**Background**

Utilities are renewing the switchgear of their 35 kV outdoor substations. They need an outdoor three-phase SF6 circuit breaker with built-in current transformers, which can replace old units on their foundations. The bays are fenced, and people enter them only with the lines isolated. We expect to build 300 a year.

We have a fabrication shop, a machine shop, a plating line and a clean assembly room. Foundries, ceramic works, moulders, forges, winders, spring makers and control-gear dealers supply us.

**Goals**

- Rated 40.5 kV, 50 Hz, 1,600 A. Break 31.5 kA, and carry it for 4 s.
- Withstand 95 kV for one minute and 185 kV impulse.
- Duty O – 0.3 s – CO – 180 s – CO, all three poles together. Contacts part within 40 ms of a trip command.
- Ready for the next closing within 15 s.
- 6,000 operations.
- Four 1,600/5 A current transformers in each phase.
- Factory cost at most €15,000.

**Constraints**

- Foundation: two groups of four M20 anchors, 1,530 mm apart, each group 110 x 260 mm.
- Phase spacing 725 mm, to suit the existing conductors.
- NEMA four-hole line pads and two-hole earth pads, with 14.3 mm holes at 44.45 mm.
- At most 700 mm deep with doors shut, station cables excepted, and 2,750 mm high. It travels upright and assembled.
- At most 1,150 kg, for the site crane.
- Air clearance at least 350 mm; creepage at least 25 mm/kV.
- Each line connection may pull sideways with 750 N.
- From -25 to +40 °C, in rain and condensation; controls to IP54.
- Station supplies are 220 V DC and 230 V AC. Cables rise behind the breaker.
- It must trip at any moment, even while it is closing, and must refuse to operate when its gas is too thin.
- IEC 62271-100 applies.

**Design reasoning**

**What 700 mm of depth decides**

I start with the depth, because it rules out most layouts. An earthed tank with two bushings a phase needs two flanges of about 274 mm with 350 mm of air between them: 274 + 350 + 274 = 898 mm. Separate current transformers would need three more insulators with stands of their own, and the cost limit speaks against that. So each phase becomes one upright column with its interrupter at line voltage: support porcelain, lower terminal, a metal housing for the transformers, chamber porcelain, upper terminal and cap.

The three columns stand on a beam 360 mm wide. A cabinet 500 mm deep behind the beam would make 860 mm, so the mechanism hangs below it. With the beam's underside at 620 mm the top comes to 2,474 mm. The lower terminals are then only 1,422 mm above the feet. To lift them to 2.5 m would take over a metre more, and break the height limit. The fence has to do that job.

**Insulators**

One porcelain, 532 mm long, serves as support and as chamber, so one pattern covers 1,800 pieces a year. Composite tubes would be lighter, but the mass limit doesn't ask for them and the cost limit speaks against them. Two 70 mm flanges leave 532 - 140 = 392 mm of air. Between phases, 725 less the 288 mm terminal disc leaves 437 mm. Six large and five small sheds give about 1,190 mm of creepage, where 1,013 is needed.

If both connections of a phase pull the same way, the lowest porcelain sees 750 N x (1.51 + 0.53 m) = 1.5 kNm. At its keyed neck, 182 mm outside and 150 inside, that is 4.8 MPa.

The flanges are A356 aluminium, so no steel flange surrounds a phase. At 3,600 a year they earn a gravity die, and their pockets get 2° of draft. The crank boxes under the columns, 900 a year with cored gas rooms, are sand cast.

**Earthed windings inside a live housing**

Line current passes only between the two terminals, so the transformers must sit there, though their windings are earthed. Four cores with windings stack 292 mm high. I put them into an aluminium can, cast epoxy round it, and give the epoxy a semiconducting coat at line voltage. The gas gaps round the block then bear no field. The block is 380 mm high, in a 428 mm housing.

The leads go down to earth in an 18 mm tube, inside a 37 mm epoxy stem. There the field is highest: 185 kV / (9 x ln(18.5/9)) = 28.5 kV/mm on impulse, and 3.6 in service. A thicker stem would ease that, but it has to pass beside the conductor. This is the design's boldest figure.

The conductor through the cores is a 64 x 46 mm aluminium tube: 1,555 mm² in its plain length, or 1.0 A/mm².

**Breaking 31.5 kA with a small spring**

I want a 60 mm open gap and 36 mm of arcing contact overlap, hence a 96 mm stroke. A plain puffer must compress all its blast mechanically. With an 88 mm cylinder round a 28 mm rod, 5 bar means 2.7 kN a pole. Rising evenly over the stroke, that takes about 390 J for three poles, before anything is accelerated. So the piston blows out only small currents, with 0.5 litres of gas. A fault's arc heats a room behind the nozzle and raises its own blast; a check valve keeps that pressure off the piston.

The main contacts part after 14 mm and the arcing contacts after 29. Arcing pin and tulip are tungsten-copper where they burn, and nozzle and hood are PTFE. The joints of the main current path are silver-plated.

**One mechanism for three poles**

The duty is three-pole, so three mechanisms would only triple motors, latches and cost. One main shaft turns 40°. Its 109.6 mm lever drives a 75 mm arm through 60°, and 96 mm cranks turn that into the stroke. Two turnbuckles in the beam time the outer poles.

The closing spring works from 3.6 to 10.8 kN over 70 mm, or 500 J. Closing charges the opening spring with about 275 J, so a trip never waits for the motor. The motor turns the charging wheel at 12 / 4 = 3 rpm, and 182° takes 10 s.

A single catch, centred on the roller, would stand in the cam's path. Instead, two plates straddle the 18 mm cam and drop behind the roller, and the cam runs clear. A half shaft holds their tails, so a small coil can release them. I estimate that the roller lands with up to 22 kN. Two needle bearings share that, with 11 kN each of the 33 they stand.

Shafts and latches are 42CrMo4, nitrided or hardened where edges slide; cam and roller are case-hardened. The plates are laser-cut S355, 20 mm thick where they hold bearings, with all seats milled. At 300 a year I buy no press tools for them.

**Steelwork, weather and controls**

The beam is 6 mm sheet, folded to a channel and welded to a 10 mm floor, then galvanised. It shelters linkage, gas pipes and cables. Upstands 20 mm high keep its condensate out of the cabinet, and it leaves by drains in the hand hole covers. The cabinet is 2 mm stainless sheet, its doors 1.5 mm. Its floor is only 48 mm above the foundation, so cables enter through the back.

I buy bearings, gear motor, coils, oil buffer, dampers, seals, gas valves, density relay, locks and all rail-mounted gear. The relay blocks both coils below 0.40 MPa, from a filling of 0.45 MPa gauge. An anti-pumping relay stops a held command from closing twice.

**Order of assembly**

Each pole is built upward in the clean room: crank box, support, terminal, conductor, transformer block, piston, housing, moving contacts, chamber, fixed contacts, cap. The poles go into the beam, then pipes and linkage. The mechanism is built and wired on the bench, and hung under the beam with the roof. Stroke and timing are set next. The cabinet is raised round the mechanism, and its doors are hung last. Legs and covers follow, then gas and tests.

**Check against the brief**

- Depth: met, about 575 mm over handle and glands. Height: met, 2,474 of 2,750 mm.
- Mass: met by estimate. Poles 540, frame 250, mechanism 160, cabinet 45 and gas make 1,000 kg of 1,150.
- Air clearance: met, 392 mm. Creepage: met, about 29 mm/kV.
- Foundation, phase spacing, line and earth pads, supplies: met as given.
- Four transformers a phase: met; their accuracy is to be tested.
- Ready again: 10 s at 220 V, or 14 s if the pawl first has to wait for the next of the six ratchet teeth. At 85% voltage a DC motor, about 15% slower, needs some 16 s: missed. A faster motor or a finer ratchet must come before release, then a test at low voltage.
- Parting within 40 ms: to be tested; I estimate 27 ms from the catch's release, and the coil's own time comes on top: it may take 13 ms at most, and is still to be worked out.
- Duty: the springs hold enough for O – CO, and recharge well within 180 s. Its timing is to be tested.
- Tripping while closing: provided for, but the contacts open only once the cam has run clear; to be tested. After touching, that takes at least 29 mm / 2.2 m/s = 13 ms, the cam's dwell and 27 ms: over 40. The utilities have yet to say whether the limit holds here; if so, the cam needs a trip-free coupling.
- Gas lockout: provided for all electrical commands, to be tested; missed for the coils' hand buttons, which still work at low density. They must stay, to discharge the springs when the coils are blocked or dead, so a sheet guard shuts off each of them, and a padlock with a 4 mm shackle bars its nut. The padlocks aren't drawn; they travel closed on the breaker, and their keys are to be handed out only with the lines isolated. This stays open until the utilities agree to it.
- Rated current, 31.5 kA breaking and 4 s, 95 and 185 kV, 6,000 operations, temperature range, IP54, and line pull on the cemented joints: to be tested to IEC 62271-100.
- Cost: not costed; the €15,000 isn't shown until the parts list is priced. One mechanism, one porcelain, laser-cut plates and bought controls serve it.

Two weak spots call for loose gear, which isn't drawn. The four lifting eyes lie 180 mm below the centre of mass, so the breaker needs a spreader and fixed slings; a running sling would let it roll over. So a spreader 1,812 mm long travels with every breaker, with a bridle 1,600 mm high from its ends to the hook, which keeps the breaker from tipping endwise, and with a two-leg sling at each end, whose 1,800 mm legs are fixed to their master link. A yellow plate between the eyes at each end of the beam forbids any others. The M10 eyes are too weak: each bears up to 270 kg, and DIN 580 allows 230. M16 eyes with larger bosses, good for 700 kg, must replace them before release. Spreader, bridle and slings may weigh 50 kg together, which puts 1,050 kg on the crane's hook, of 1,150 allowed; all must be weighed first. Unanchored, the breaker tips at 8°, so it travels with its feet bolted to a steel frame 1.2 m deep and 100 mm high. Its centre of mass then lies 1.17 m up, and it tips at about 26°. The frame stays on the lorry, and the crane must hold the breaker from there until the anchors are tight.

The others stay open. By my estimate the catch has 13 to 15 ms to latch and needs 10; should the first one prove slower, it needs a stronger spring. Above about 2.5 m/s the closing stroke would hit its stop block, so every breaker's speed must be measured, and set at the closing spring's threaded plate. The epoxy stem has to prove itself on the first impulse test; if it fails, it must be thicker, and the conductor beside it slimmer.

design.py (build123d, millimetres) builds the pieces and their assembly, and ends with product, the parts list, where each made piece names the folder of its shop programs. Part 1 of 10:

FILE: design.py
"""Outdoor 40.5 kV live-tank SF6 circuit breaker with built-in current transformers, open, closing spring discharged."""
from itertools import pairwise
from math import acos, asin, atan2, copysign, cos, degrees, dist, hypot, radians, sin, sqrt, tan

from build123d import *


def polar(radius, angle, centre=(0, 0)):
    return centre[0] + radius * cos(radians(angle)), centre[1] + radius * sin(radians(angle))


def heading(start, end):
    return degrees(atan2(end[1] - start[1], end[0] - start[0]))


def swung(point, angle, centre=(0, 0)):
    """A point of a piece that is turned by angle and has its origin at centre."""
    return polar(hypot(*point), heading((0, 0), point) + angle, centre)


def corner(a, b, opposite):
    """The angle of a triangle between its sides a and b."""
    return degrees(acos((a * a + b * b - opposite * opposite) / (2 * a * b)))


def circle_of(diameter, count, start=0, centre=(0, 0)):
    return [polar(diameter / 2, start + 360 * k / count, centre) for k in range(count)]


def corners_of(wide, high, centre=(0, 0)):
    return [(centre[0] + i * wide / 2, centre[1] + j * high / 2) for i in (-1, 1) for j in (-1, 1)]


def shifted(places, by):
    return [(u + by[0], v + by[1]) for u, v in places]


# ---- Ratings
RATED_KV, RATED_AMPS, RATED_HZ, CT_AMPS, GAS_BAR = 40.5, 1600, 50, 5, 4.5

# ---- Fits and standard parts
PRESS = 0.02  # a pressed shaft is this much over its hole
HUB_PRESS = 0.08  # the same, for hubs shrunk on at H7/v6
BEARING_FIT = 0.012  # k5 on a shaft, M6 in a seat
RUN = 0.06  # a running shaft is this much under its hole
END_PLAY = 0.2
EDGE = 0.5  # chamfer on machined edges
UNDERCUT_W, UNDERCUT_DEEP, UNDERCUT_R = 2, 0.6, 0.5  # at the shoulders of ground shafts
SPOT_FACE = 2  # a bolt's seat is sunk so far into a cast face
THREAD_PITCH = {4: 0.7, 5: 0.8, 6: 1, 8: 1.25, 10: 1.5, 12: 1.75, **dict.fromkeys((16, 64, 76), 2), **dict.fromkeys((18, 20, 24, 30, 33, 36, 68, 80, 95), 1.5)}
CLEAR = {3: 3.4, 4: 4.5, 5: 5.5, 6: 6.6, 8: 9, 10: 11, 12: 13.5, 16: 17.5, 20: 22}
HEXAGON = {6: (10, 4, 5.2), 8: (13, 5.3, 6.8), 10: (16, 6.4, 8.4), 12: (18, 7.5, 10.8), 16: (24, 10, 14.8)}  # flats, head, nut
WASHER = {3: (3.2, 7, 0.5), 6: (6.4, 12, 1.6), 8: (8.4, 16, 1.6), 10: (10.5, 20, 2), 16: (17, 30, 3)}
CONICAL_WASHER = (8.4, 18, 2)  # DIN 6796 for M8, pressed flat
SOCKET_HEAD = {5: (8.5, 4), 6: (10, 5), 8: (13, 6), 10: (16, 8)}
COUNTERBORE_DEEP = {10: 11}
PAN_HEAD = {3: (5.6, 2.4), 4: (8, 3.1), 5: (9.5, 3.7)}
SHOULDER_D = 7  # DIN 923 M5
BEARING = {6006: (30, 55, 13), 6010: (50, 80, 16), 6204: (20, 47, 14), 6207: (35, 72, 17)}
E_CLIP = {12: (9, 18.5, 1.1), 16: (12, 23, 1.3)}  # by pin: groove, outside, thickness
KEY = {20: (6, 6, 3.5), 40: (12, 8, 5)}  # DIN 6885, by shaft: wide, high, depth in the shaft
KEYWAY_CORNER, HUB_KEY_L, CAM_KEY_L, PINION_KEY_L = 0.5, 70, 56, 18
DOWEL, PIN_NECK = (10, 45), {6: (3.2, 1.6), 10: (6.8, 2.6)}  # ISO 8734; DIN 1469, by pin: neck, its width
DOWEL_HOLE = DOWEL[0] - PRESS
LOCATING_PIN, LOCATING_PLAY = (8, 20), 0.05  # ISO 8734, pressed in by half its length
LOCK_SCREW = (5, 6)  # ISO 4026
NEMA_HOLE, NEMA_PITCH, NEMA_END = 14.3, 44.45, 16  # NEMA CC 1 terminal pad

# ---- Beam and legs
PITCH = 725
POLES = (-PITCH, 0, PITCH)
BEAM_L, BEAM_W, BEAM_H, BEAM_Z = 1846, 360, 240, 620
BEAM_T, BEAM_BEND, FLOOR_T = 6, 8, 10
BEAM_TOP, BEAM_FRONT, BEAM_INSIDE = BEAM_Z + BEAM_H, -BEAM_W / 2, BEAM_W - 2 * BEAM_T
BOX_WAY, BOX_WAY_Y = (296, 190, 20), -27  # the way in for each crank box
END_FRAME_T, END_OPENING = 8, (304, 184)
COVER_T = 2
GASKET_T, GASKET_FITTED, GASKET_HOLE = 3, 2.5, 8  # under the bolted covers
END_SCREWS = [(i * 163, BEAM_H / 2 + 2 + j * 102) for i in (-1, 0, 1) for j in (-1, 0, 1) if i or j]
HAND_X, HAND_HOLE, HAND_COVER = 512, (260, 220, 25), (315, 275, 10)
HAND_SCREWS = [(i * 144, j * 124) for i in (-1, 0, 1) for j in (-1, 1)]
# The centre of mass lies 180 above the eyes. So the breaker hangs from a spreader 1812 long on a bridle 1600 high, by a two-leg sling at each end
# Each leg is 1800 long and fixed to its master link, never running. It leans 4.5 degrees, and its eye bears 270 kg; 500 kg if two eyes take all
EYES, EYE_BOSS = corners_of(1812, 280), (26, 11)
EYE_SPIGOT = 16
SLING_PLATE, SLING_PLATE_X = (26, 200), 907  # between the eyes at each end: "Lift only by the spreader and its fixed slings"
LEG_X, POST_W, POST_D = 765, 100, 200
POST_WALL, POST_CORNER, POST_DRAIN = 8, 12, 40
LEG_PLATE, LEG_PLATE_T, LEG_BOLTS = (160, 320), 15, corners_of(110, 260)
POST_H = BEAM_Z - 3 * LEG_PLATE_T
EARTH_Z, EARTH_H, EARTH_OUT, EARTH_W, EARTH_T = 279, 84, 40, 36, 4
NAMEPLATE, NAMEPLATE_AT = (240, 155), (-347, 762)
NAMEPLATE_SCREWS = corners_of(220, 135)
LABEL_T = 1
GAUGE_AT, GAUGE_D, GAUGE_DEEP, BEZEL_D, BEZEL_T = (793, 780), 100, 50, 132, 6
BEZEL_SCREWS = circle_of(120, 4)

# ---- Pole, from the beam upward
BASE_W, BASE_T, BASE_H, BASE_BOLTS = 330, 14, 30, corners_of(280, 280)
PORCELAIN_H, CORE_D, NECK_D = 532, 192, 186
BORE_D = 150
SHED_D, SHED_COUNT, SHED_FIRST, SHED_STEP = (296, 256), 11, 100, 31.75  # large and small in turn
SHED_TIP, SHED_SLOPE, SHED_UNDER = 6, 18, 4
FLANGE_D, FLANGE_T, FLANGE_H, COLLAR_D, RIB_T, RIBS = 274, 16, 70, 210, 10, 10
WAIST_D, FLUTE_D = 224, 32  # the wall between the ribs, and the spanner's flute in it behind each bolt
SOCKET_D, SOCKET_MOUTH = 196, (199, 3)
FLANGE_BOLTS = circle_of(248, RIBS)
FLANGE_PINS = circle_of(256, 2, 90)  # carry the axis from housing to upper terminal; the cementing jig holds both flanges by these holes
TERMINAL_T, PAD_W, PAD_REACH, LOWER_TERMINAL_D, UPPER_TERMINAL_D = 20, 86, 250, 278, 288
PAD_HOLES = [hole for at in circle_of(2 * (PAD_REACH - NEMA_END) - NEMA_PITCH, 2, 90) for hole in corners_of(NEMA_PITCH, NEMA_PITCH, at)]  # NEMA four-hole pads
HOUSING_D, HOUSING_H = 274, 428
HOUSING_T, HOUSING_RING, HOUSING_BORE, HOUSING_LIP, SPIGOT_H, SPIGOT_SEAL_AT = 6, 25, 226, 8, 14, 8
HOUSING_LEAD = (1.8, 5)  # 20 degrees, wider than the fitted O-ring
CAP_D, CAP_T, DOME_D, CAP_H = 280, 10, 186, 52
CAP_SCREWS = circle_of(228, RIBS, 18)
SUPPORT_Z = BEAM_TOP + BASE_H
LOWER_TERMINAL_Z = SUPPORT_Z + PORCELAIN_H
HOUSING_Z = LOWER_TERMINAL_Z + TERMINAL_T
CHAMBER_Z = HOUSING_Z + HOUSING_H
UPPER_TERMINAL_Z = CHAMBER_Z + PORCELAIN_H
CAP_Z = UPPER_TERMINAL_Z + TERMINAL_T
FACE_SEAL, SPIGOT_SEAL, SLEEVE_SEAL, SHAFT_SEAL, PORT_SEAL = (160, 5.3), (212, 5.3), (45, 3.55), (28, 3.55), (20, 2.65)  # O-rings, bore and cord
GROOVE = {5.3: (6.5, 4.2), 3.55: (4.8, 2.7), 2.65: (3.6, 2)}  # by cord: wide, deep

# ---- Current transformers and conductor
# Block and stem are built like a screened cable: earthed metal inside, and a semiconducting coat outside that lies on the live terminal.
# So the gas gaps round them bear no field. The epoxy bears most at the lead tube: 29 kV/mm at 185 kV, and 3.6 in service.
CT_Z, CT_D, CT_BORE, CT_COVER, CT_BORE_COVER, CT_RECESS = HOUSING_Z + SPIGOT_H, 220, 66, 12, 9.5, (122, 24)
SCREEN_BORE, SCREEN_D = CT_BORE + 2 * CT_BORE_COVER, CT_D - 2 * CT_COVER
SCREEN_T, SCREEN_END, SCREEN_ROUND, SCREEN_GAP = 3, 10, (6, 8), 2  # the taped gap over the liner keeps the screen from being a shorted turn
# Base, liner and tube are welded up bare, and so are lid and jacket. The can is shut cold: the jacket slips over the base's rim, and is screwed to it.
LEAD_ROOM, JACKET_PLAY = (144, 15), 0.2  # the leads gather inside that rim, under the windings: diameter, height
SCREEN_SCREWS, SCREEN_SCREW_SUNK = 4, 0.2
SCREEN_COUNTERSINK = 2.24 * 4 + 2 * SCREEN_SCREW_SUNK
CT_CORES, CT_CORE_H, CT_WRAP, CT_WINDING = 4, 65, 4, (100, 188)
CT_CORE = (CT_WINDING[0] + 2 * CT_WRAP, CT_WINDING[1] - 2 * CT_WRAP)
CT_STEP = CT_CORE_H + 2 * CT_WRAP
SCREEN_Z, CT_STACK = CT_RECESS[1] + CT_COVER, CT_CORES * CT_STEP
SCREEN_FLOOR, JACKET_H = SCREEN_Z + SCREEN_END, LEAD_ROOM[1] + CT_STACK + 2 * GASKET_FITTED
CT_FIRST = SCREEN_FLOOR + LEAD_ROOM[1] + GASKET_FITTED
CT_H = SCREEN_FLOOR + JACKET_H + SCREEN_END + CT_COVER
CT_PINS, CT_PIN_PLAY, CT_GROOVE = circle_of(180, 2, 90), 0.3, (210, 8, 20)  # groove for the lifting clamp: floor, from, to
LEAD_X, LEAD_D, LEAD_WALL, LEAD_L, LEAD_TOP = 53, 18, 4, 735, SCREEN_FLOOR - 4  # 176 mm2: 31.5 kA for 0.25 s warm the tube from 20 to 130 C
LEAD_MOUTH, STEM_D, STEM_L = 2, 37, 320
COAT_L, STRESS_SLEEVE, STRESS_LAP = 150, (STEM_D - 0.8, 40, 170), 20  # the coat ends 46 below the live flange; a tight sleeve grades its edge, to 18 kV/mm in the gas
STEM_WAY, STEM_WAY_ROUND = 42, 2  # through conductor foot and terminal
CT_PAD_T, CT_PAD_SQUEEZE, CENTRING_T = 4, 1, 16
CENTRING_PORT_D, CENTRING_PORTS = 10, circle_of(120, 6)
CONDUCTOR_D, CONDUCTOR_BORE, CONDUCTOR_FOOT, CONDUCTOR_THREAD = 64, 46, (116, 12), 30
CONDUCTOR_SCREWS, CONDUCTOR_SPIGOT, FOOT_SEAT = circle_of(94, 6)[1:], 56, 2
EARTH_SOCKET, BRIDGE_T, BRIDGE_SCREWS = (24, 24), 6, [(44, -34), (44, 34)]  # steady and earth the lead tube's lower end
PISTON_Z = CT_Z + CT_H + CT_PAD_T + CENTRING_T
CONDUCTOR_H = PISTON_Z + CONDUCTOR_THREAD - CT_Z

# ---- Self-blast interrupter
# The piston blows out small currents. A fault's arc raises its own blast in the heating room; the check valve then shuts, and the relief valve spares the drive.
# Opening, the main fingers part after 14 mm and the arcing fingers after 29. The pin leaves the throat 11 ms later, at 53 mm, with 1.4 bar behind it.
# The blast stays over 1 bar for the next half cycle; only then, at 77 mm, is the buffer met.
STROKE, OPEN_GAP, MAIN_GAP = 96, 60, 63
PISTON_H, PISTON_HEAD, STAND_BORE, STAND_LIP, VALVE_ROOM = 150, 45, 58, (52, 10), (72, 36)
LOUVRE_AT, LOUVRE, BAND_AT, BAND = 112, (85, 18), 136, (85, 10)  # grooves for the sliding contact and the guide band
GUIDE_FLANGE, GUIDE_HUB, GUIDE_THREAD = (64, 16), 38, 36
REFILL_D, REFILL_T, REFILL_STEM, REFILL_LIFT, REFILL_COLLAR = 70.6, 1, 47, 3, (54, 10)  # the check valve has the same sizes
RELIEF_T, RELIEF_BORE, RELIEF_LIFT, VALVE_NUT_PINS = 4, 42, 4, circle_of(45, 2)
RELIEF_SPRING, RELIEF_L = {"wire": 5.5, "outer": 71, "active_coils": 2, "free_length": 64}, VALVE_ROOM[1] - RELIEF_T  # 455 N: it lifts at 1.8 bar
PUFFER_D, PUFFER_BORE, SKIRT_H, PARTITION_T, DEAD_ROOM, HEATING_FLOOR_T, HEATING_H = 100, 88, 208, 24, 13, 10, 44
PISTON_TOP = PISTON_Z + PISTON_H
HEATING_Z = PISTON_TOP + DEAD_ROOM + HEATING_FLOOR_T
PARTITION_Z = HEATING_Z + HEATING_H
CROWN_Z = PARTITION_Z + PARTITION_T
SHIELD_THREAD, CROWN_THREAD, RING_THREAD, ROD_THREAD, COLLAR_H = 95, 80, 68, 24, 18
CROWN_SEAT, SHIELD_SEAT = 12, 21  # below the top of the partition
CROWN_H, CROWN_FINGERS, FINGER_T, TULIP_H, TULIP_FINGERS, TULIP_T, SHIELD_H = 58, 24, 3, 43, 8, 2, 64
FINGER_GRIP, FINGER_SLITS, TULIP_GRIP, TULIP_SLITS = 0.3, (1.5, 9), 0.25, (1, 5)  # how far the fingers are spread when closed; width and root of the slits
TULIP_D, TULIP_BORE, TULIP_SOCKET, TULIP_THREAD_L, TULIP_FLATS = 33, 23, 17, 14, 30
TULIP_NECK, TULIP_LOCK, TULIP_LOCK_Z, ROD_NOSE = (30, 29), (5, 4), 23.5, (19.5, 26)  # a set screw in the neck bites on the blast rod's nose: each has diameter and top
STACK_SPRING, STACK_SPRING_H = (25.4, 50, 3), 3.3  # DIN 2093 A 50, 4.1 high when free: it keeps 12 kN on the tulip's thread
HEATING_SLEEVE_L = HEATING_H - REFILL_COLLAR[1] - STACK_SPRING_H
HOOD_Z, HOOD_H, HOOD_D, HOOD_BORE, HOOD_BEAD, HOOD_LIP = 18, 56, 34, 29, 2, 3
TULIP_SEAT, TULIP_FOOT_H, BRAZE_GAP = 27, 31, 0.05  # the tulip stands in a cup in its foot
TULIP_HEAD, TULIP_LAND = 14, 7  # so far below their ends the fingers thicken, and bear on the pin
TULIP_TOP = TULIP_SEAT + TULIP_H
CROWN_FLATS, PISTON_LOCK_Z, CROWN_LOCK_Z, SUPPORT_LOCK_Z = 88, 14, -6, -11
ARC_PIN_D, ARC_TIP_L, ARC_STEM_L, ARC_THREAD, ARC_SPIGOT = 18, 42, 71, 12, (10, 8)
STEM_FLATS = (16, ARC_STEM_L - 16, ARC_STEM_L - 4)  # across, from, to
STEM_SHANK, STEM_THREAD_L, STEM_HOLE, STEM_SEAT_D, STEM_WASHER, STEM_NUT_H = 32, 20, 12.2, 32, (13, 29, 3), 12  # through the spider; DIN 6796 pressed flat, and ISO 7042
NOZZLE_D, NOZZLE_H, NOZZLE_FOOT = 54, 134, (64, 6)
THROAT_D, THROAT = ARC_PIN_D + 1, (HOOD_Z + HOOD_H + 5, HOOD_Z + HOOD_H + 13)
RING_H = COLLAR_H - NOZZLE_FOOT[1] + 2
RING_PIN_D, RING_PIN_DEEP, RING_PINS = 3, 4, circle_of(60.5, 2)  # for a pin spanner
ARC_TIP_Z = CROWN_Z + TULIP_TOP + OPEN_GAP
SPIDER_Z, SPIDER_T = ARC_TIP_Z + ARC_TIP_L + ARC_STEM_L, 15
FIXED_D, FIXED_BORE, FIXED_THREAD_L = 76, 60, 20
FIXED_HOOK_D, FIXED_HOOK_BELOW = 8, FIXED_THREAD_L + 14  # for a hook spanner
FIXED_Z = CROWN_Z + SHIELD_H + MAIN_GAP
SUPPORT_D, SUPPORT_FLANGE, SUPPORT_SEAT = 92, (132, 18), 3
SUPPORT_H = UPPER_TERMINAL_Z + SUPPORT_SEAT - SPIDER_Z
SUPPORT_SCREWS, ADSORBENT_D, ADSORBENT_ENDS, ADSORBENT_RIM = circle_of(112, 6), 68, (-35, 30), 2
BLAST_D, BLAST_BORE, BLAST_SPIGOT, BLAST_THREAD_L = 28, 16, HEATING_FLOOR_T + HEATING_H + PARTITION_T + ROD_NOSE[1], TULIP_THREAD_L + 3
PULL_L, PULL_D, ROD_END_NECK, ROD_END_SOCKET, ROD_END_PIN = 750, 24, 36, 50, (6, 32)
ROD_PIN_D, ROD_BUSH_D, ROD_EYE, TONGUE_W, TONGUE_L = 12, 14, 14, 12, 30
FORK_D, FORK_H, FORK_W, FORK_SLOT, FORK_THREAD, FORK_THREAD_L = 34, 36, 26, 17, 18, 22
ROD_GUIDE_H, ROD_GUIDE_BORE, ROD_GUIDE_FLATS = 20, 22, 38
BLAST_FOOT = FORK_H + ROD_GUIDE_H
# The way of the gas: in by the piston's stand and refill valve, through check valve, heating room and partition to the arc, out by the spider and the blast rod
STAND_PORT_D, STAND_PORT_Z, REFILL_PORT_D, GUIDE_PORTS, REFILL_PORTS = 24, 70, 9, circle_of(48, 12), circle_of(59, 12)
BLAST_PORT_D, BLAST_PORTS, EXHAUST_D, EXHAUST_BELOW = 8, circle_of(43, 12), 10, 232
SPIDER_PORT_D, SPIDER_PORTS, SUPPORT_PORT_D, SUPPORT_PORT_Z = 15, circle_of(45, 6), 22, SPIDER_T + 20

# ---- Crank boxes and linkage; places are (x, z), angles run anticlockwise as seen from the front
SHAFT_X, SHAFT_Z = -85, 726  # the pointer sits on the left pole's shaft
POINTER_LEAN, POINTER_T, POINTER_Y, SPINDLE_D = 22, 3, -185, 14
SPINDLE_WAY, SPINDLE_WASHER = 18, (14.2, 24, 0.5)  # the washer floats over the hole, wherever the pole stands
POSITION_PLATE, POSITION_AT = (113, 55), (4, 82)
POLE_SWING = 60
POSITION_TICKS = [[polar(rise / sin(radians(a)), a) for rise in (57, 65)] for a in (90 - POINTER_LEAN, 90 - POINTER_LEAN + POLE_SWING)]
CRANK_R = STROKE / 2 / sin(radians(POLE_SWING / 2))
INNER_ANGLE, OUTER_ANGLE, INPUT_ANGLE = (a - POLE_SWING / 2 for a in (0, 90, 180))
INPUT_R = 75
ROD_FOOT = polar(CRANK_R, INNER_ANGLE, (SHAFT_X, SHAFT_Z))
ROD_TOP = (0, ROD_FOOT[1] + sqrt(PULL_L ** 2 - ROD_FOOT[0] ** 2))
BLAST_L = CROWN_Z + ROD_NOSE[1] - ROD_TOP[1] - BLAST_FOOT
BLAST_THREAD_TOP = BLAST_L - ROD_NOSE[1] + TULIP_THREAD_L
BOX_LEFT, BOX_RIGHT, BOX_HALF, BOX_DEEP, BOX_WALL = -122, 75, 28, 210, 10  # the gas room
BOX_ROOF = -8  # of the gas room, 18 under the flange bolts' threads
BOX_LEDGE, BOX_RECESS, RECESS_H = 18, (288, 244), 2  # the floor of its bore, and the hollow inside its seating rim
RING_ROOM_D, RING_ROOM_DEEP = 38, 2  # behind the rear bearing's inner ring
CRANK_HUB, CRANK_SLOT = (36, 2 * BOX_HALF - 1), 32
BOX_FACE, SLEEVE_D, SLEEVE_SPIGOT, SLEEVE_T, RETAINER_T = 52, 90, (52, 20), 20, 5
SLEEVE_SCREWS, SHAFT_SEALS_AT, SLEEVE_SEAL_AT = circle_of(74, 4, 45), (-13, -3), -8
SHAFT_HEX, HEX_CORNERS, LEVER_T, LINK_Y = 24, 27, 20, -95
LEVER_BACK, LEVER_FRONT = LINK_Y + LEVER_T / 2, LINK_Y - LEVER_T / 2
LINK_PIN_D, LINK_BUSH_D, LINK_EYE, LINK_CHEEK = 16, 18, 18, 8
LINK_GRIP = LEVER_T + 2 * (LINK_CHEEK + END_PLAY)
CLEVIS_L, CLEVIS_SLOT, DRIVE_ROD_L, LINK_THREAD, LINK_NUT_H = 68, 42, 210, 16, 8
# Each coupling bar is a turnbuckle. A sixth of a turn shifts its outer pole's contacts by 0.67 mm, or 0.3 ms; it has two turns each way
YOKE_L, YOKE_WINDOW, YOKE_CORNER, BAR_ENGAGED, BAR_THREAD_L = 144, 92, 7, 21, 40
BAR_START = YOKE_L / 2 - BAR_ENGAGED
BAR_L, BAR_FLATS = PITCH - BAR_START - CLEVIS_L + BAR_ENGAGED, HEXAGON[LINK_THREAD][0]
END_WASHER = (34, 4)
SPINDLE_L, SPINDLE_FLATS = LEVER_FRONT - END_WASHER[1] - POINTER_Y, (12, 10, 22)  # flats: across, from, to
FEED_Z, FEED_BORE, FEED_FACE, FEED_FLANGE, FEED_ENDS = 715, 34, 100, (68, 8), (-10, 15)  # gas-tight bushing for the CT leads
FEED_SCREWS = circle_of(54, 4, 45)
BURST_AT, BURST_THREAD, BURST_H = (20, 790), 30, 16  # the bursting disc blows to the rear
VENT_L, VENT_BORE, VENT_THREAD_L = 140, 24, 10  # through a duct that ends outside the beam
VENT_D, VENTS = 40, [(x + BURST_AT[0], BURST_AT[1]) for x in POLES]

# ---- Gas piping
PORT_X, PORT_Z, PORT_FACE, PORT_BLOCK = 20, 685, 50, (32, 52, 20)
PORT_SCREWS = [(0, -19), (0, 19)]
POLE_VALVE, NOSE_D, NOSE_OUT, NOSE_IN = (18, 20), 8, 10, 4  # the block's nose holds the pole's self-sealing valve open
PIPE_D, GAUGE_PIPE_D, PIPE_WALL, PIPE_BEND, PIPE_SOCKET, PORT_D = 10, 6, 1, 25, 10, 5
PIPE_Y, PIPE_STOP = PORT_FACE + PORT_BLOCK[2] / 2, PORT_BLOCK[0] / 2 - PIPE_SOCKET
PIPE_START, LINK_PIPE_L = PITCH + PORT_X + PIPE_STOP, PITCH - 2 * PIPE_STOP
PIPE_LOOP = (80, 90)  # wide, high: takes up 1.5 mm between two poles with 45 N
GAUGE_VALVE_THREAD, GAUGE_VALVE_H = (18, 10), 36
VALVE_AT, VALVE_Z, VALVE_D, VALVE_TIP = (880, -70), 665, 26, 984
VALVE_BLOCK, VALVE_SCREWS, VALVE_WAY = (40, 40, 80), [(-11, -11), (-11, 11)], VALVE_D + 2
V_RING = {SPINDLE_D: (3, 4.5), VALVE_D: (4, 6)}  # against rain, by shaft: section, fitted width
VALVE_CAP = (20, 10)  # over the coupling, and beyond it
VALVE_L = VALVE_TIP - VALVE_CAP[1] - VALVE_AT[0] - VALVE_BLOCK[0] / 2
PIPE_LEGS = (VALVE_AT[0] - PIPE_START, PIPE_Y - VALVE_AT[1] - VALVE_BLOCK[1] / 2 + PIPE_SOCKET)  # to the right, to the front
GAUGE_PIPE_Z = VALVE_BLOCK[2] + GAUGE_VALVE_H - PIPE_SOCKET
GAUGE_PIPE_LEGS = (GAUGE_AT[1] - (BEAM_Z + FLOOR_T + GAUGE_PIPE_Z), VALVE_AT[0] - GAUGE_AT[0], VALVE_AT[1] - BEAM_FRONT + GASKET_FITTED - GAUGE_DEEP)  # up, left, front

# ---- Cabinet
CAB_W, CAB_Z, CAB_TOP, CAB_FRONT = 600, 48, 608, -235
CAB_D, CAB_T, CAB_LIP = 500, 2, 22
CAB_Y, CAB_H = CAB_FRONT + CAB_D / 2, CAB_TOP - CAB_Z
ROOF, ROOF_LIP = (680, 550), 18
ROOF_STUDS = [(i * 287, j * 180) for i in (-1, 1) for j in (-1, 0, 1)]
HANGER_PAD, HANGER_PAD_T = (660, 340), BEAM_Z - CAB_TOP - CAB_T
HANGER_BOLTS = [(x, y) for x in (-250, 250) for y in (-105, 145)]
ROD_SLOT, ROD_SLOT_AT = (80, 48), (-166, LINK_Y)
LOOM_HOLE, LOOM_AT = 40, (230, -22)
# Both ways into the cabinet have an upstand, seal-welded to the beam's floor. Condensate runs into the hand holes, and out by a drain in each cover
UPSTAND_H, ROD_UPSTAND, LOOM_UPSTAND = 20, (100, 60, 4, 8), (48.3, 3.2)  # box section: long, wide, wall, corner; tube: outside, wall
DOOR_W, DOOR_H, DOOR_Z, DOOR_OUT, DOOR_T, DOOR_LAP = 526, 512, 329, 18, 1.5, 20
SIDE_DOOR_W, DOOR_SWING = 360, 182
REAR_W, REAR_AT, REAR_LAP = 492, (50, 0), 22  # the rear cover leaves a strip of wall for the glands
REAR_STUDS = [(i * (REAR_W - REAR_LAP) / 2, j * (DOOR_H - REAR_LAP) / 2) for i in (-1, 0, 1) for j in (-1, 0, 1) if i or j]
HINGE_OFF, HINGE_OUT, HINGE_RISE, HINGE_L = 9, 11, 175, 46
HINGE_SCREWS = [(2, -16), (2, 16)]
WINDOW, WINDOW_R, WINDOW_AT, GLAZING_W = (276, 170), 34, (-27, 94), 11
GLASS_T, PANE_INSET, CUT_INSET = 4, 7, 4
LOCK_IN, LOCK_RISE, LOCK_D, TONGUE_T = 60, 13, 22, 4
# Wind stay of the front door: a link from the door to a sprung slider in a rail on the sill. Places are (x, y), shut and open
STAY_SWING, STAY_ARM, STAY_L, STAY_EYE, STAY_T, STAY_Z = 120, 140, 340, 9, 3, 105
STAY_RAIL_L, STAY_LEG, STAY_SLOT_IN, STAY_LUG, STAY_PIVOT_IN = 550, 30, 19, (70, 17.5), 10.5
STAY_GRIP, STAY_SHIM, STAY_SPRING = 4, (8, 14, 0.5), (7.2, 14, 0.5, 0.9)  # pressed 0.2 flatter, the spring gives 200 N and holds the door with about 8 Nm
FRONT_HINGE, SILL_Y = (DOOR_W / 2 + HINGE_OFF, CAB_FRONT - HINGE_OUT), CAB_FRONT + CAB_T
STAY_PIVOTS = [swung((-STAY_ARM, HINGE_OUT - DOOR_OUT + DOOR_T + STAY_PIVOT_IN), angle, FRONT_HINGE) for angle in (0, STAY_SWING)]
STAY_SLIDERS = [(x - sqrt(STAY_L ** 2 - (SILL_Y + STAY_SLOT_IN - y) ** 2), SILL_Y + STAY_SLOT_IN) for x, y in STAY_PIVOTS]
STAY_TRAVEL = dist(*STAY_SLIDERS)

# ---- Spring mechanism: the two dials sit on its main shaft and camshaft
MAIN, CAM = (-97, 429), (27, 410)
DIAL_D, DIAL_Y, DIAL_SUNK, DIAL_TICK = 67, -150, 1, (16.5, 26.5, 1, 0.3)  # tick: from, to, wide, deep
FASCIA, FASCIA_AT, FASCIA_Y, FASCIA_T = (310, 212), (-30, 406), -132, 2
FASCIA_NOTCH = (24, 340)  # the corner that is cut away for the motor
FASCIA_WING, FASCIA_LIP = (-230, -150, 570), (58, 530)  # guard the output lever: left, right, top; deep, top
FASCIA_POSTS, INDEX_POST_L, INDEX_T = corners_of(190, 138, (-25, 432)), 18, 2
INDEX_AT, COUNTER, COUNTER_AT = (-36, 413), (60, 32), (68, 452)
COUNTER_PIVOT, COUNTER_ARM, COUNTER_ARM_Y = (15, 467), (65, 6, 3), -143  # arm: long, wide, thick
COUNTER_CASE, COUNTER_CASE_AT, COUNTER_SPINDLE_D, COUNTER_SQUARE = (104, 46, 28), (57, 453), 8, 5
COUNTER_SCREWS = circle_of(COUNTER[0] + 12, 2, centre=COUNTER_AT)
DIAL_T, DIAL_FLOOR, DIAL_HUB, DIAL_SCREW_AT = 3, 4, (24, 20), -12
ECCENTRIC_D, ECCENTRIC_THROW, ECCENTRIC_T = 44, 8, 5  # behind the charge dial: one stroke of the counter for each closing
ECCENTRIC = polar(ECCENTRIC_THROW, 90, CAM)
COUNTER_ANGLE = heading(COUNTER_PIVOT, ECCENTRIC) - degrees(asin((ECCENTRIC_D + COUNTER_ARM[1]) / 2 / dist(COUNTER_PIVOT, ECCENTRIC)))
# Frame
PLATE_T, BACK_PLATE_T, BAY, SEAT_SHOULDER = 20, 15, 125, 4
FRONT_IN = -50
FRONT_OUT, REAR_IN = FRONT_IN - PLATE_T, FRONT_IN + BAY
REAR_OUT = REAR_IN + PLATE_T
BACK_IN = REAR_OUT + BAY
PLATE_LEFT, PLATE_RIGHT, PLATE_TOP, PLATE_LOW, PLATE_FOOT, PLATE_WAIST = -235, 260, CAB_TOP - PLATE_T, 225, 56, 70
TOP_PLATE_W, TOP_PLATE_FRONT, BACK_WINDOW, BACK_WINDOW_AT = 540, -135, (150, 310, 30), ((PLATE_LEFT + PLATE_WAIST) / 2, 325)
TOP_SCREWS, HANGER_SCREWS, BACK_SCREWS = (-200, -60, 80, 220), (-210, -82, 45), (-156, -82, -8)
# The back plate laps a hanger, and a third pillar holds its foot on the springs' two. So all its screws are reached through the rear opening, and it leaves by it,
# top first. Each strut is then held by a spring compressor over its two plates, and drawn off its pins to the rear
BACK_TOP, BACK_LAP, BACK_PINS, TIE_PILLAR = 550, 40, (-196, 32), (-82, 115)
BACK_LAP_Z = BACK_TOP - BACK_LAP / 2
TOP_TOOLING, BACK_TOOLING = corners_of(320, 160, (0, 90)), corners_of(230, 340, BACK_WINDOW_AT)  # hold the plates while they are milled
PILLAR_D, PILLAR_SEAT, PILLAR_THREAD_L, SPACER_D, PILLARS = 25, 8, 28, 32, [(-212, 250), (165, 320)]
GUARD_Z, GUARD_H, GUARD_T, GUARD_SLOT, GUARD_SLOT_PITCH, GUARD_SCREWS = 410, 350, 1.5, (90, 6), 25, corners_of(BAY + PLATE_T, 280)
GUARD_SLOTS, BAY_FLOOR_SLOTS = 11, 17
SPRING_GUARDS, SPRING_GUARD_Z, SPRING_GUARD_H, SPRING_GUARD_LEGS, SPRING_GUARD_SLOTS = ((-262, 1), (140, -1)), 343, 450, (90, 20), 17  # x of each, and the way its legs point
SPRING_GUARD_HOLES = [(80, 180 * k) for k in (-1, 0, 1)]
SPRING_GUARD_SCREWS = [(x + way * u, SPRING_GUARD_Z + v) for x, way in SPRING_GUARDS for u, v in SPRING_GUARD_HOLES]
BAY_FLOOR_Z, BAY_FLOOR_L, BAY_FLOOR_LIP, BAY_FLOOR_SCREWS = PLATE_LOW + 1, 456, 20, [(x, -11) for x in (28, 228, 428)]
# Main shaft
SHAFT_D, JOURNAL_D, STUB_D = 40, 35, 12
# The output lever and both spring cranks are pressed onto hexagons, which bear 250 MPa in shear at the latching peak of 1250 Nm. Spring pins only keep them in place
HUB_D, HUB_HEX, HUB_HEX_CORNERS, HUB_HEX_TIGHT, HUB_HEX_TURN = 60, 30, 34, 0.04, 30  # so turned, a flat faces the arm
CROSS_PIN, CROSS_PIN_ANGLE = (6, HUB_D), -60  # through two flats
MAIN_SWING, OVERTRAVEL = 40, 0.8  # catch and half shaft have 13 to 15 ms to latch, of which they need 10; the roller then falls back with 7 to 10 J
ROLLER_ARM, ROLLER_ANGLE, ROLLER_R, AXLE_D, AXLE_END = 100, 14, 20, 20, 16
NEEDLE_CUP, CUP_SHOULDER = (26, 16), (23, 4)  # HN 2016, 33 kN static; each bears half of the 22 kN with which the roller lands
CHEEK_T, CHEEK_GAP, CHEEK_Y = 12, 40, 18  # CHEEK_Y: inner face of the front cheek
ROLLER_Y = CHEEK_Y + CHEEK_GAP / 2  # cam, catch, buffer and damper are all centred on it
HUB_KEY_ANGLE = 180  # one key through the collar and both cheeks, away from the cam
TAIL_ARM, TAIL_ANGLE, TAIL_R = 85, 172, 16
OUTPUT_ANGLE = 180 - MAIN_SWING / 2
OUTPUT_R = INPUT_R * sin(radians(POLE_SWING / 2)) / sin(radians(MAIN_SWING / 2))
OUTPUT_HUB, MAIN_HEX_TURN = 32, OUTPUT_ANGLE - ROLLER_ANGLE + HUB_HEX_TURN
OUTPUT_PIN, INPUT_PIN = polar(OUTPUT_R, OUTPUT_ANGLE, MAIN), polar(INPUT_R, INPUT_ANGLE, (SHAFT_X, SHAFT_Z))
ROLLER_OPEN, ROLLER_SHUT = (polar(ROLLER_ARM, ROLLER_ANGLE + a, MAIN) for a in (0, MAIN_SWING))
TAIL_PIN = polar(TAIL_ARM, TAIL_ANGLE, MAIN)
BUFFER_BLOCK, BUFFER_THREAD, BUFFER_STROKE = (50, 35), 33, 13  # it takes 95 J, with 9 kN
BUFFER_AT = (TAIL_PIN[0], TAIL_PIN[1] + TAIL_R + BUFFER_BLOCK[1] / 2)
BUFFER_SCREWS, BUFFER_TAP_L = [(-13, 0), (13, 0)], 16
# A damper keeps the roller on the cam at the end of closing. Its block stops the contacts at 100 mm, 4 before anything meets in the poles
STOP_SWING, STOP_BLOCK, DAMPER_THREAD, DAMPER_STROKE, DAMPER_BUTTON, DAMPER_L = 41.5, (50, 25), 20, 12, (17, 4), 75
TAIL_STOP = polar(TAIL_ARM, TAIL_ANGLE + STOP_SWING, MAIN)
STOP_AT, DAMPER_NOSE = (TAIL_STOP[0] - 4, TAIL_STOP[1] - TAIL_R - STOP_BLOCK[1] / 2), DAMPER_BUTTON[1] + DAMPER_STROKE
BLOCK_SCREWS = shifted(BUFFER_SCREWS, BUFFER_AT) + shifted(BUFFER_SCREWS, STOP_AT)
# Camshaft: it turns clockwise, and its angles count from the discharged rest
CHARGED, LATCHED, RISE_FROM, RISE_TO, DWELL_TO = 182, 188, 191, 324, 336
LATCH_L, LATCH_ANGLE, LATCH_BITE = 80, 105, 6
CAM_W, DISC_BACK, DISC_T, DISC_R, TOOTH_R = 18, 4, 15, 80, 90
CAM_BACK = ROLLER_Y + CAM_W / 2
DISC_FRONT, TOOTH_ANGLE = DISC_BACK - DISC_T, LATCH_ANGLE - 90 + LATCHED
CAM_KEY_ANGLE, CAM_KEY_Y, CAM_HEX_TURN = 30, (DISC_FRONT + CAM_BACK) / 2, 90 + HUB_HEX_TURN
BACKSTOP_BORE, BACKSTOP_R, BACKSTOP_W, BACKSTOP_ARM, SPRAG_W, BACKSTOP_BUSH_L = 48, 29, 27, 90, 12, 6  # holds the camshaft where it has run on to after closing
BACKSTOP_Y, BACKSTOP_PIN, BACKSTOP_EYE = (CAM_BACK + REAR_IN) / 2, polar(BACKSTOP_ARM, 270, CAM), DOWEL[0] + 0.3
MODULE, WHEEL_TEETH, PINION_TEETH, WHEEL_W, WHEEL_BACK, BACKLASH = 2.5, 80, 20, 18, -29, 0.15
PINION_ANGLE, PINION_W, MOTOR_SHAFT_D, PINION_TIGHT, ROOT_FILLET = -72, 21, 20, 0.04, 0.4 * MODULE
PINION, PINION_BACK = polar(MODULE * (WHEEL_TEETH + PINION_TEETH) / 2, PINION_ANGLE, CAM), WHEEL_BACK + (PINION_W - WHEEL_W) / 2
MOTOR_SCREWS, MOTOR_PILOT, MOTOR_FLANGE_T = corners_of(90, 90)[1:], 60, 10
WHEEL_BUSH, WHEEL_COLLAR, WHEEL_FILLET, WHEEL_TOOLING = (25, 32, 50), 57, 1, circle_of(160, 4)
RATCHET_R, RATCHET_ROOT, RATCHET_CORNER, RATCHET_TEETH, RATCHET_ANGLE = 42, 34, 3.2, 6, 253
PAWL_PIVOT, PAWL_BROW, PAWL_BROW_ANGLE, PAWL_PULL, PAWL_T, PAWL_PIN_D, PAWL_SHANK = (-52, 33), (14, 54), -30, -10, 12, 16, 14
PAWL_STOP, PAWL_STOP_D, PAWL_LIFT, DRIVER_SLOT = polar(114, 225, CAM), 38, 20, (3, 2)  # it has lifted the pawl clear at 187 degrees
# Springs on telescopic guides
CLOSING_THROW, OPENING_THROW, SPRING_CRANK_T, CRANK_PIN_SHANK = 35, 100, 40, 22
STRUT_L, STRUT_D, STRUT_Y, EYE_W, EYE_R, EYE_BUSH_D, STRUT_COLLAR = 365, 48, REAR_OUT + BAY / 2, 30, 22, 28, 5
SPACER_L = ((BAY - EYE_W) / 2 - END_PLAY) / 2  # two on each side of a strut's foot: so short, they come off the pillar inside the sill
SPRING_CRANK_BACK = REAR_OUT + 2 + SPRING_CRANK_T
GUIDE_NECK, GUIDE_FLOOR, GUIDE_L, GUIDE_TUBE_D, PLUNGER_NECK, PLUNGER_L, PLUNGER_D = 26, 64, 202, 33, 72, 223, 24
GUIDE_VENT_D = 5

SEAT_T, SEAT_H, SEAT_BORE, SEAT_PILOT, SPANNER_HOLE = 10, 18, 36, 82, (6, 10)
STRUT_NUT, ADJUSTER_Z = (8, 46), 38  # the lower plate runs on a thread: its place sets preload and contact speed, and a nut locks it
SPRING_L = STRUT_L - ADJUSTER_Z - PLUNGER_NECK - 2 * SEAT_T
# Charged, the closing spring bears 670 MPa as a static load to EN 13906-1; its free length is that after pre-setting
CLOSING_SPRING = {"wire": 16, "outer": 116, "active_coils": 6.5, "free_length": 270}  # 3.6 to 10.8 kN, 500 J: the contacts meet at 2.2 m/s, 46 ms after release
OPENING_SPRING = {"wire": 14, "outer": 111, "active_coils": 7, "free_length": 268}  # 2.0 to 6.1 kN, 275 J: they part after 27 ms at 2.0 m/s, and reach 2.3 m/s
CLOSING_PIN, OPENING_PIN = polar(CLOSING_THROW, 90, CAM), polar(OPENING_THROW, OUTPUT_ANGLE, MAIN)
STRUT_HEADS = [CLOSING_PIN, OPENING_PIN]
STRUT_FEET = [(x, z - STRUT_L) for x, z in STRUT_HEADS]
BACK_PILLARS = [*STRUT_FEET, TIE_PILLAR]
# Latches
LATCH_SHAFT_D, LATCH_JOURNAL, LATCH_BUSH_D, LATCH_BOSS, LATCH_PIN = 20, 16, 22, 18, (6, 36)
CATCH = polar(170, -14, ROLLER_SHUT)
CATCH_FACE, CATCH_BITE, CATCH_TAIL, CATCH_T = -10, 6, 90, 12  # the face leans 4 degrees, so the roller throws the catch out
CATCH_FACE_H, CATCH_ROOT = 15, 13  # the root is so deep above and below the shaft
CATCH_YS = [ROLLER_Y + side * ((CAM_W + CATCH_T) / 2 + 1) for side in (-1, 1)]  # two plates straddle the cam, one over each needle bearing
CATCH_SHAFT_D, CATCH_JOURNAL, CATCH_BUSH_D = 24, 20, 26  # the rear bush bears 37 MPa as the roller lands
CATCH_TOE = polar(CATCH_BITE, CATCH_FACE - 90, polar(ROLLER_R, CATCH_FACE, ROLLER_SHUT))
CATCH_LIFT = (corner(dist(CATCH, MAIN), dist(CATCH, CATCH_TOE), ROLLER_ARM + ROLLER_R + 0.03)
              - corner(dist(CATCH, MAIN), dist(CATCH, CATCH_TOE), dist(MAIN, CATCH_TOE)))
HALF_SHAFT, HALF_SWING, HALF_NOTCH, NOTCH_CORNER = (CATCH[0] + CATCH_TAIL + 0.03, CATCH[1] - LATCH_SHAFT_D / 2 - 0.03), 15, CATCH_T + 4, 1
HALF_OVERRUN, CATCH_OVERRUN = 5, 1  # the coil turns the edge 0.9 past letting go; the falling catch lifts its tail 1.6 over it
TRIP_SWING, HALF_FLAT = HALF_SWING + HALF_OVERRUN, (HALF_SWING - HALF_OVERRUN) / 2
RELEASE = polar(-LATCH_L, LATCH_ANGLE, polar(TOOTH_R - LATCH_BITE / 2, LATCH_ANGLE - 90, CAM))
LATCH_SHAFTS = [RELEASE, CATCH, HALF_SHAFT]
PADDLE_W, PADDLE_T, PADDLE_END, PADDLE_CORNER, PADDLE_Y, PADDLE_PIN = 14, 12, 7, 2, -90, (6, 30)
CLOSING_PADDLE_L, PADDLE_L, PADDLE_TAIL, CATCH_LEVER_L = 98, 68, 30, 60
PADDLE_ANGLES = [270, 270 - CATCH_LIFT, 180 - HALF_FLAT]
RETURN_SPRING, RETURN_L = {"wire": 1, "outer": 10, "active_coils": 16, "free_length": 34}, 44  # 9 to 22 N
CATCH_SPRING, CATCH_SPRING_L = {"wire": 2.2, "outer": 15, "active_coils": 14, "free_length": 55}, 76  # 115 to 170 N
TRIP_SPRING, TRIP_SPRING_L = {"wire": 1.5, "outer": 11, "active_coils": 13, "free_length": 38}, 56  # 48 to 83 N
ANCHOR_D, CATCH_ANCHOR_D, ANCHOR_SEAT = 6, 10, 12
HOOK_PIN, HOOK_IN, HOOK_SLOT, PADDLE_FORK, PAWL_FORK = (3, 12), 4, 3, 9, 6.5  # a spring's other eye lies in a slot, round a pin; the forks end so far behind it


def hooked(pin, pull, spring, length, anchor):
    """Both ends of a tension spring that leaves a pin along the angle pull, and the place of its anchor."""
    start = polar(-(HOOK_PIN[0] + spring["wire"]) / 2, pull, pin)
    return start, polar(length, pull, start), polar(length - (PIN_NECK[anchor][0] + spring["wire"]) / 2, pull, start)


RETURN_PINS = [swung((-tail, HOOK_IN - PADDLE_W / 2), a, at) for at, a, tail in zip(LATCH_SHAFTS, PADDLE_ANGLES, (PADDLE_TAIL, CATCH_LEVER_L, PADDLE_TAIL))]
RETURN_HOOKS, RETURN_ENDS, RETURN_POSTS = zip(*[hooked(pin, a - 90, *spring) for pin, a, spring in zip(RETURN_PINS, PADDLE_ANGLES, (
    (RETURN_SPRING, RETURN_L, ANCHOR_D), (CATCH_SPRING, CATCH_SPRING_L, CATCH_ANCHOR_D), (TRIP_SPRING, TRIP_SPRING_L, ANCHOR_D)))])
# A small hydraulic damper over the tail of the rear catch plate takes the catch's 0.9 J, so that it doesn't rebound; the damper's face is the stop
CATCH_DAMPER, CATCH_DAMPER_STROKE, CATCH_DAMPER_ROD, CATCH_DAMPER_NUT, CATCH_DAMPER_ARM = (16, 27), 4, (6, 14), (6, 22), 78  # body and rod: diameter, length; nut: high, flats
CATCH_DAMPER_HOLE = CATCH_DAMPER[0] + 0.5
CATCH_DAMPER_AT = (CATCH[0] + CATCH_DAMPER_ARM,
                   CATCH[1] + CATCH_ROOT / cos(radians(CATCH_OVERRUN)) + (CATCH_DAMPER_ARM + CATCH_DAMPER[0] / 2 - 1) * tan(radians(CATCH_OVERRUN)))
DAMPER_BRACKET, DAMPER_BRACKET_T, DAMPER_BRACKET_UP, DAMPER_BRACKET_BOLTS = (44, 38, 42), 4, 8, [(-13, 32), (13, 32)]  # wide, deep, high; so far above the damper's face
DAMPER_BRACKET_TAPS = shifted(DAMPER_BRACKET_BOLTS, polar(DAMPER_BRACKET_UP, 90, CATCH_DAMPER_AT))
PAWL_EYE = polar(-HOOK_IN, PAWL_BROW_ANGLE, PAWL_BROW)
PAWL_HOOK, PAWL_SPRING_END, PAWL_POST = hooked(PAWL_EYE, PAWL_PULL, RETURN_SPRING, RETURN_L, ANCHOR_D)
COIL_STROKE, COIL_BODY, COIL_NOSE, PLUNGER_TIP = 12, (60, 44, 40), 14, 4
COIL_SCREWS = [(-COIL_NOSE - 8, 16), (-COIL_NOSE - 52, -16)]
CLOSE_ARM, CLOSE_SWING, TRIP_ARM = 90, 8, COIL_STROKE / 2 / tan(radians(TRIP_SWING / 2))
COIL_REACH = PADDLE_W / 2 + PLUNGER_TIP
COILS = [((RELEASE[0] + COIL_REACH, RELEASE[1] - CLOSE_ARM), 180),  # centre of the plunger's tip, and the way it pushes
         ((HALF_SHAFT[0] - TRIP_ARM, HALF_SHAFT[1] - COIL_STROKE / 2 - COIL_REACH / cos(radians(TRIP_SWING / 2))), 90)]
# A guard shuts off each hand button, which would work even at low gas density. It is held by a nut on a post, and a padlock through the post bars the nut
BUTTON_GUARD, BUTTON_GUARD_AT, PADLOCK_POST_AT = (25, 44, 39), (-100, -7), (-81, -18.5)  # guard: long, wide, deep; places as in COIL_SCREWS
PADLOCK_POST, PADLOCK_HOLE = (12, 40, 57), (4.5, 51.5)  # post: diameter, shoulder, end; hole: diameter, height
PADLOCK_POSTS = [swung(PADLOCK_POST_AT, way, at) for at, way in COILS]
# Closing interlock: a slide hangs on the trip paddle. When the breaker latches closed, it falls beside the closing paddle's tail and bars it
SLIDE_L, SLIDE_W, SLIDE_T, SLIDE_TOE, SLIDE_GAP, SLIDE_RISE, SLIDE_FALL = 81, 16, 4, 4, 0.5, 6.5, 10
SLIDE_GUIDE = 24  # between its two screws
TRIP_TIP = swung((PADDLE_L - PADDLE_CORNER, PADDLE_CORNER - PADDLE_W / 2), PADDLE_ANGLES[2], HALF_SHAFT)
SLIDE_AT = (RELEASE[0] + (PADDLE_W + SLIDE_W) / 2 + SLIDE_GAP + SLIDE_TOE, TRIP_TIP[1] + PADDLE_CORNER + SLIDE_T - SLIDE_L / 2)
SLIDE_SCREWS = circle_of(SLIDE_GUIDE, 2, 90, (SLIDE_AT[0], SLIDE_AT[1] - (SLIDE_FALL - SLIDE_RISE) / 2))

# ---- Control gear
GEAR_T, GEAR_Y, GEAR_LOW, GEAR_LIP, WING_X, WING_END, WING_TOP = 4, FRONT_OUT + 1, PLATE_FOOT, 24, 215, 180, 176
GEAR_SCREWS = [(x, FRONT_IN - 6) for x in (-190, -10, 170)]
RAIL_Z, SIDE_RAIL_Z, RAIL_H, CLAMP_OUTS, END_CLAMP_W = 134, 125, 7.5, (22, 10), 9  # wires enter so far before the rail; only the front terminals have the second row
FRONT_RAIL_L, FRONT_RAIL_AT, FRONT_RAIL_SCREWS = 442, -14, (-200, 0, 200)
SIDE_RAIL_L, SIDE_RAIL_AT, SIDE_RAIL_SCREWS = 230, 58, (-100, 100)
UNIT_W, UNIT_H = 18, 85
DEVICES = {"B1": (1, 2), "F1": (2, 2), "K1": (1, 3), "F2": (2, 2), "F3": (2, 2), "S1": (1, 3), "S2": (1, 2), "K2": (1, 3), "K3": (1, 3), "K4": (1, 3)}  # from the left: units wide, clamps a side
# The nets of terminals X1 to X32, and two earth terminals among them; a spare or an earth terminal parts AC from DC. The station's cables land on the lower clamps from X17 on
TERMINAL_NETS = ["L1", "N1", "LAMP", None, "M+", "RUN", "C-", "CLOSE", "PUMP", "CLOSE3", "Y1", "TRIP1", "Y2", "DOOR1", "DOOR2", "DOOR3",
                 "C+", "RCLOSE", "RTRIP", "TRIP", "CHARGED", "LOWGAS", "ALARM1", "ALARM2", "OPEN1", "OPEN2", "CLOSED1", "CLOSED2", "DC+", "DC-", "PE2", "L", "N", "PE3"]
EARTH_PLACES = [TERMINAL_NETS.index(net) for net in ("PE2", "PE3")]
TERMINAL, TERMINALS, CT_TERMINAL, CT_TERMINALS = (5.2, 64), len(TERMINAL_NETS) - len(EARTH_PLACES), (8.2, 64), 6 * CT_CORES + 1  # the front CT terminal is the star point
TERMINAL_DEEP, STAR_PIN, STAR_BAR = 40, (3, 10), (6, 5)  # the star bridge's pins: diameter, length; its back: wide, thick
AUX_SWING, AUX_R, AUX_SQUARE, AUX_LEVER_T, AUX_LINK_T = 90, 30, 7, 8, 3
AUX_DRIVE_R = AUX_R * sin(radians(AUX_SWING / 2)) / sin(radians(MAIN_SWING / 2))
AUX_DRIVE_PIN, AUX_ANGLE = polar(AUX_DRIVE_R, OUTPUT_ANGLE, MAIN), 172 - AUX_SWING / 2  # the lever's swing leans away from the motor
AUX_PIN = polar(118, 272, AUX_DRIVE_PIN)
AUX, AUX_BODY, AUX_SCREWS = polar(-AUX_R, AUX_ANGLE, AUX_PIN), (50, 100), [(-17, -17), (17, 17)]
AUX_WAFERS, AUX_WAFER_T, AUX_CLAMP_PITCH = 5, 14, 12  # each wafer has one contact's clamps below, and a spare one's above
AUX_STEP = (AUX_BODY[1] - AUX_WAFER_T) / AUX_WAFERS
AUX_CLAMPS = [-AUX_WAFER_T / 2 - AUX_STEP * (k + 1) for k in range(AUX_WAFERS)]
LIMIT_ANGLE, LIMIT_REST, LIMIT_LIFT, LIMIT_NOSE, LIMIT_BODY = 135, 46, 6, 30, (58, 31, 30)
SWITCH_CAM_T, SWITCH_CAM_HUB, SWITCH_CAM_NOSE, SWITCH_CAM_LAG = 10, 16, (11, 12), 5  # nose: long, half width; set to stop the motor at 185 degrees, past dead centre
LIMIT_AT, LIMIT_Y = polar(LIMIT_REST, LIMIT_ANGLE, CAM), FRONT_OUT - LIMIT_BODY[2] / 2
LIMIT_SCREWS = [(LIMIT_NOSE + 12, side * 10) for side in (-1, 1)]
HEATER, HEATER_AT, HEATER_SCREWS = (155, 45, 20), (-90, 150), [(-70, 0), (70, 0)]
GLAND_D, BREATHER_AT = 25, (-90, 20)
GLANDS = [(-245, 95 + 45 * k - DOOR_Z) for k in range(5)]  # in the back wall; the lowest two take the supplies
BOND_IN, BOND_DROP, BOND_STUDS = 45, 70, [(205, -150), (-275, -85), (275, 115)]
STUD_COLLAR, EARTH_BAR, EARTH_BAR_X = 1, (20, 200, 5), 280
EARTH_BAR_STUDS, EARTH_BAR_TAPS = [(0, -90), (0, 90)], [(0, 30 * k) for k in range(-2, 3)]
DOOR_SWITCH_AT, DOOR_SWITCH_PUSH, SWITCH_BRACKET, SWITCH_BRACKET_T = (135, 233), 3, (36, 45, 24), 4  # bracket: wide, deep, high
LAMP, LAMP_AT, LAMP_SCREWS = (200, 26, 22), (-5, -90), [(-93, 0), (93, 0)]

# ---- Wiring
CT_CABLE_D, SUPPLY_D, UNIT_CABLE_D, SWITCH_CABLE_D, LEAD_CABLE_D, AUX_LOOM_D = 13, 10, 8, 6.4, 5.8, 13  # unit: motor and density relay; lead: lamp and heater
WIRE_D = {0.75: 2.3, 1: 2.6, 1.5: 3, 2.5: 3.7, 4: 4.2}  # by mm2
WIRE_BEND, CABLE_BEND = 2.8, 4  # radius of the centre line, in diameters
TERMINATION_L = {"ferrule": 5, "ring M6": 11}
LUG_T, TOOTHED_WASHER = 1, (6.4, 11, 0.7)
BOND_LS, BOND_BIGHTS = (360, 360, 380), ([(0, 45, -90)], [(45, 0, -90)], [(-30, 65, -150), (-35, 40, -60)])  # each door's earth lead: free length; where it is led, from the door's stud
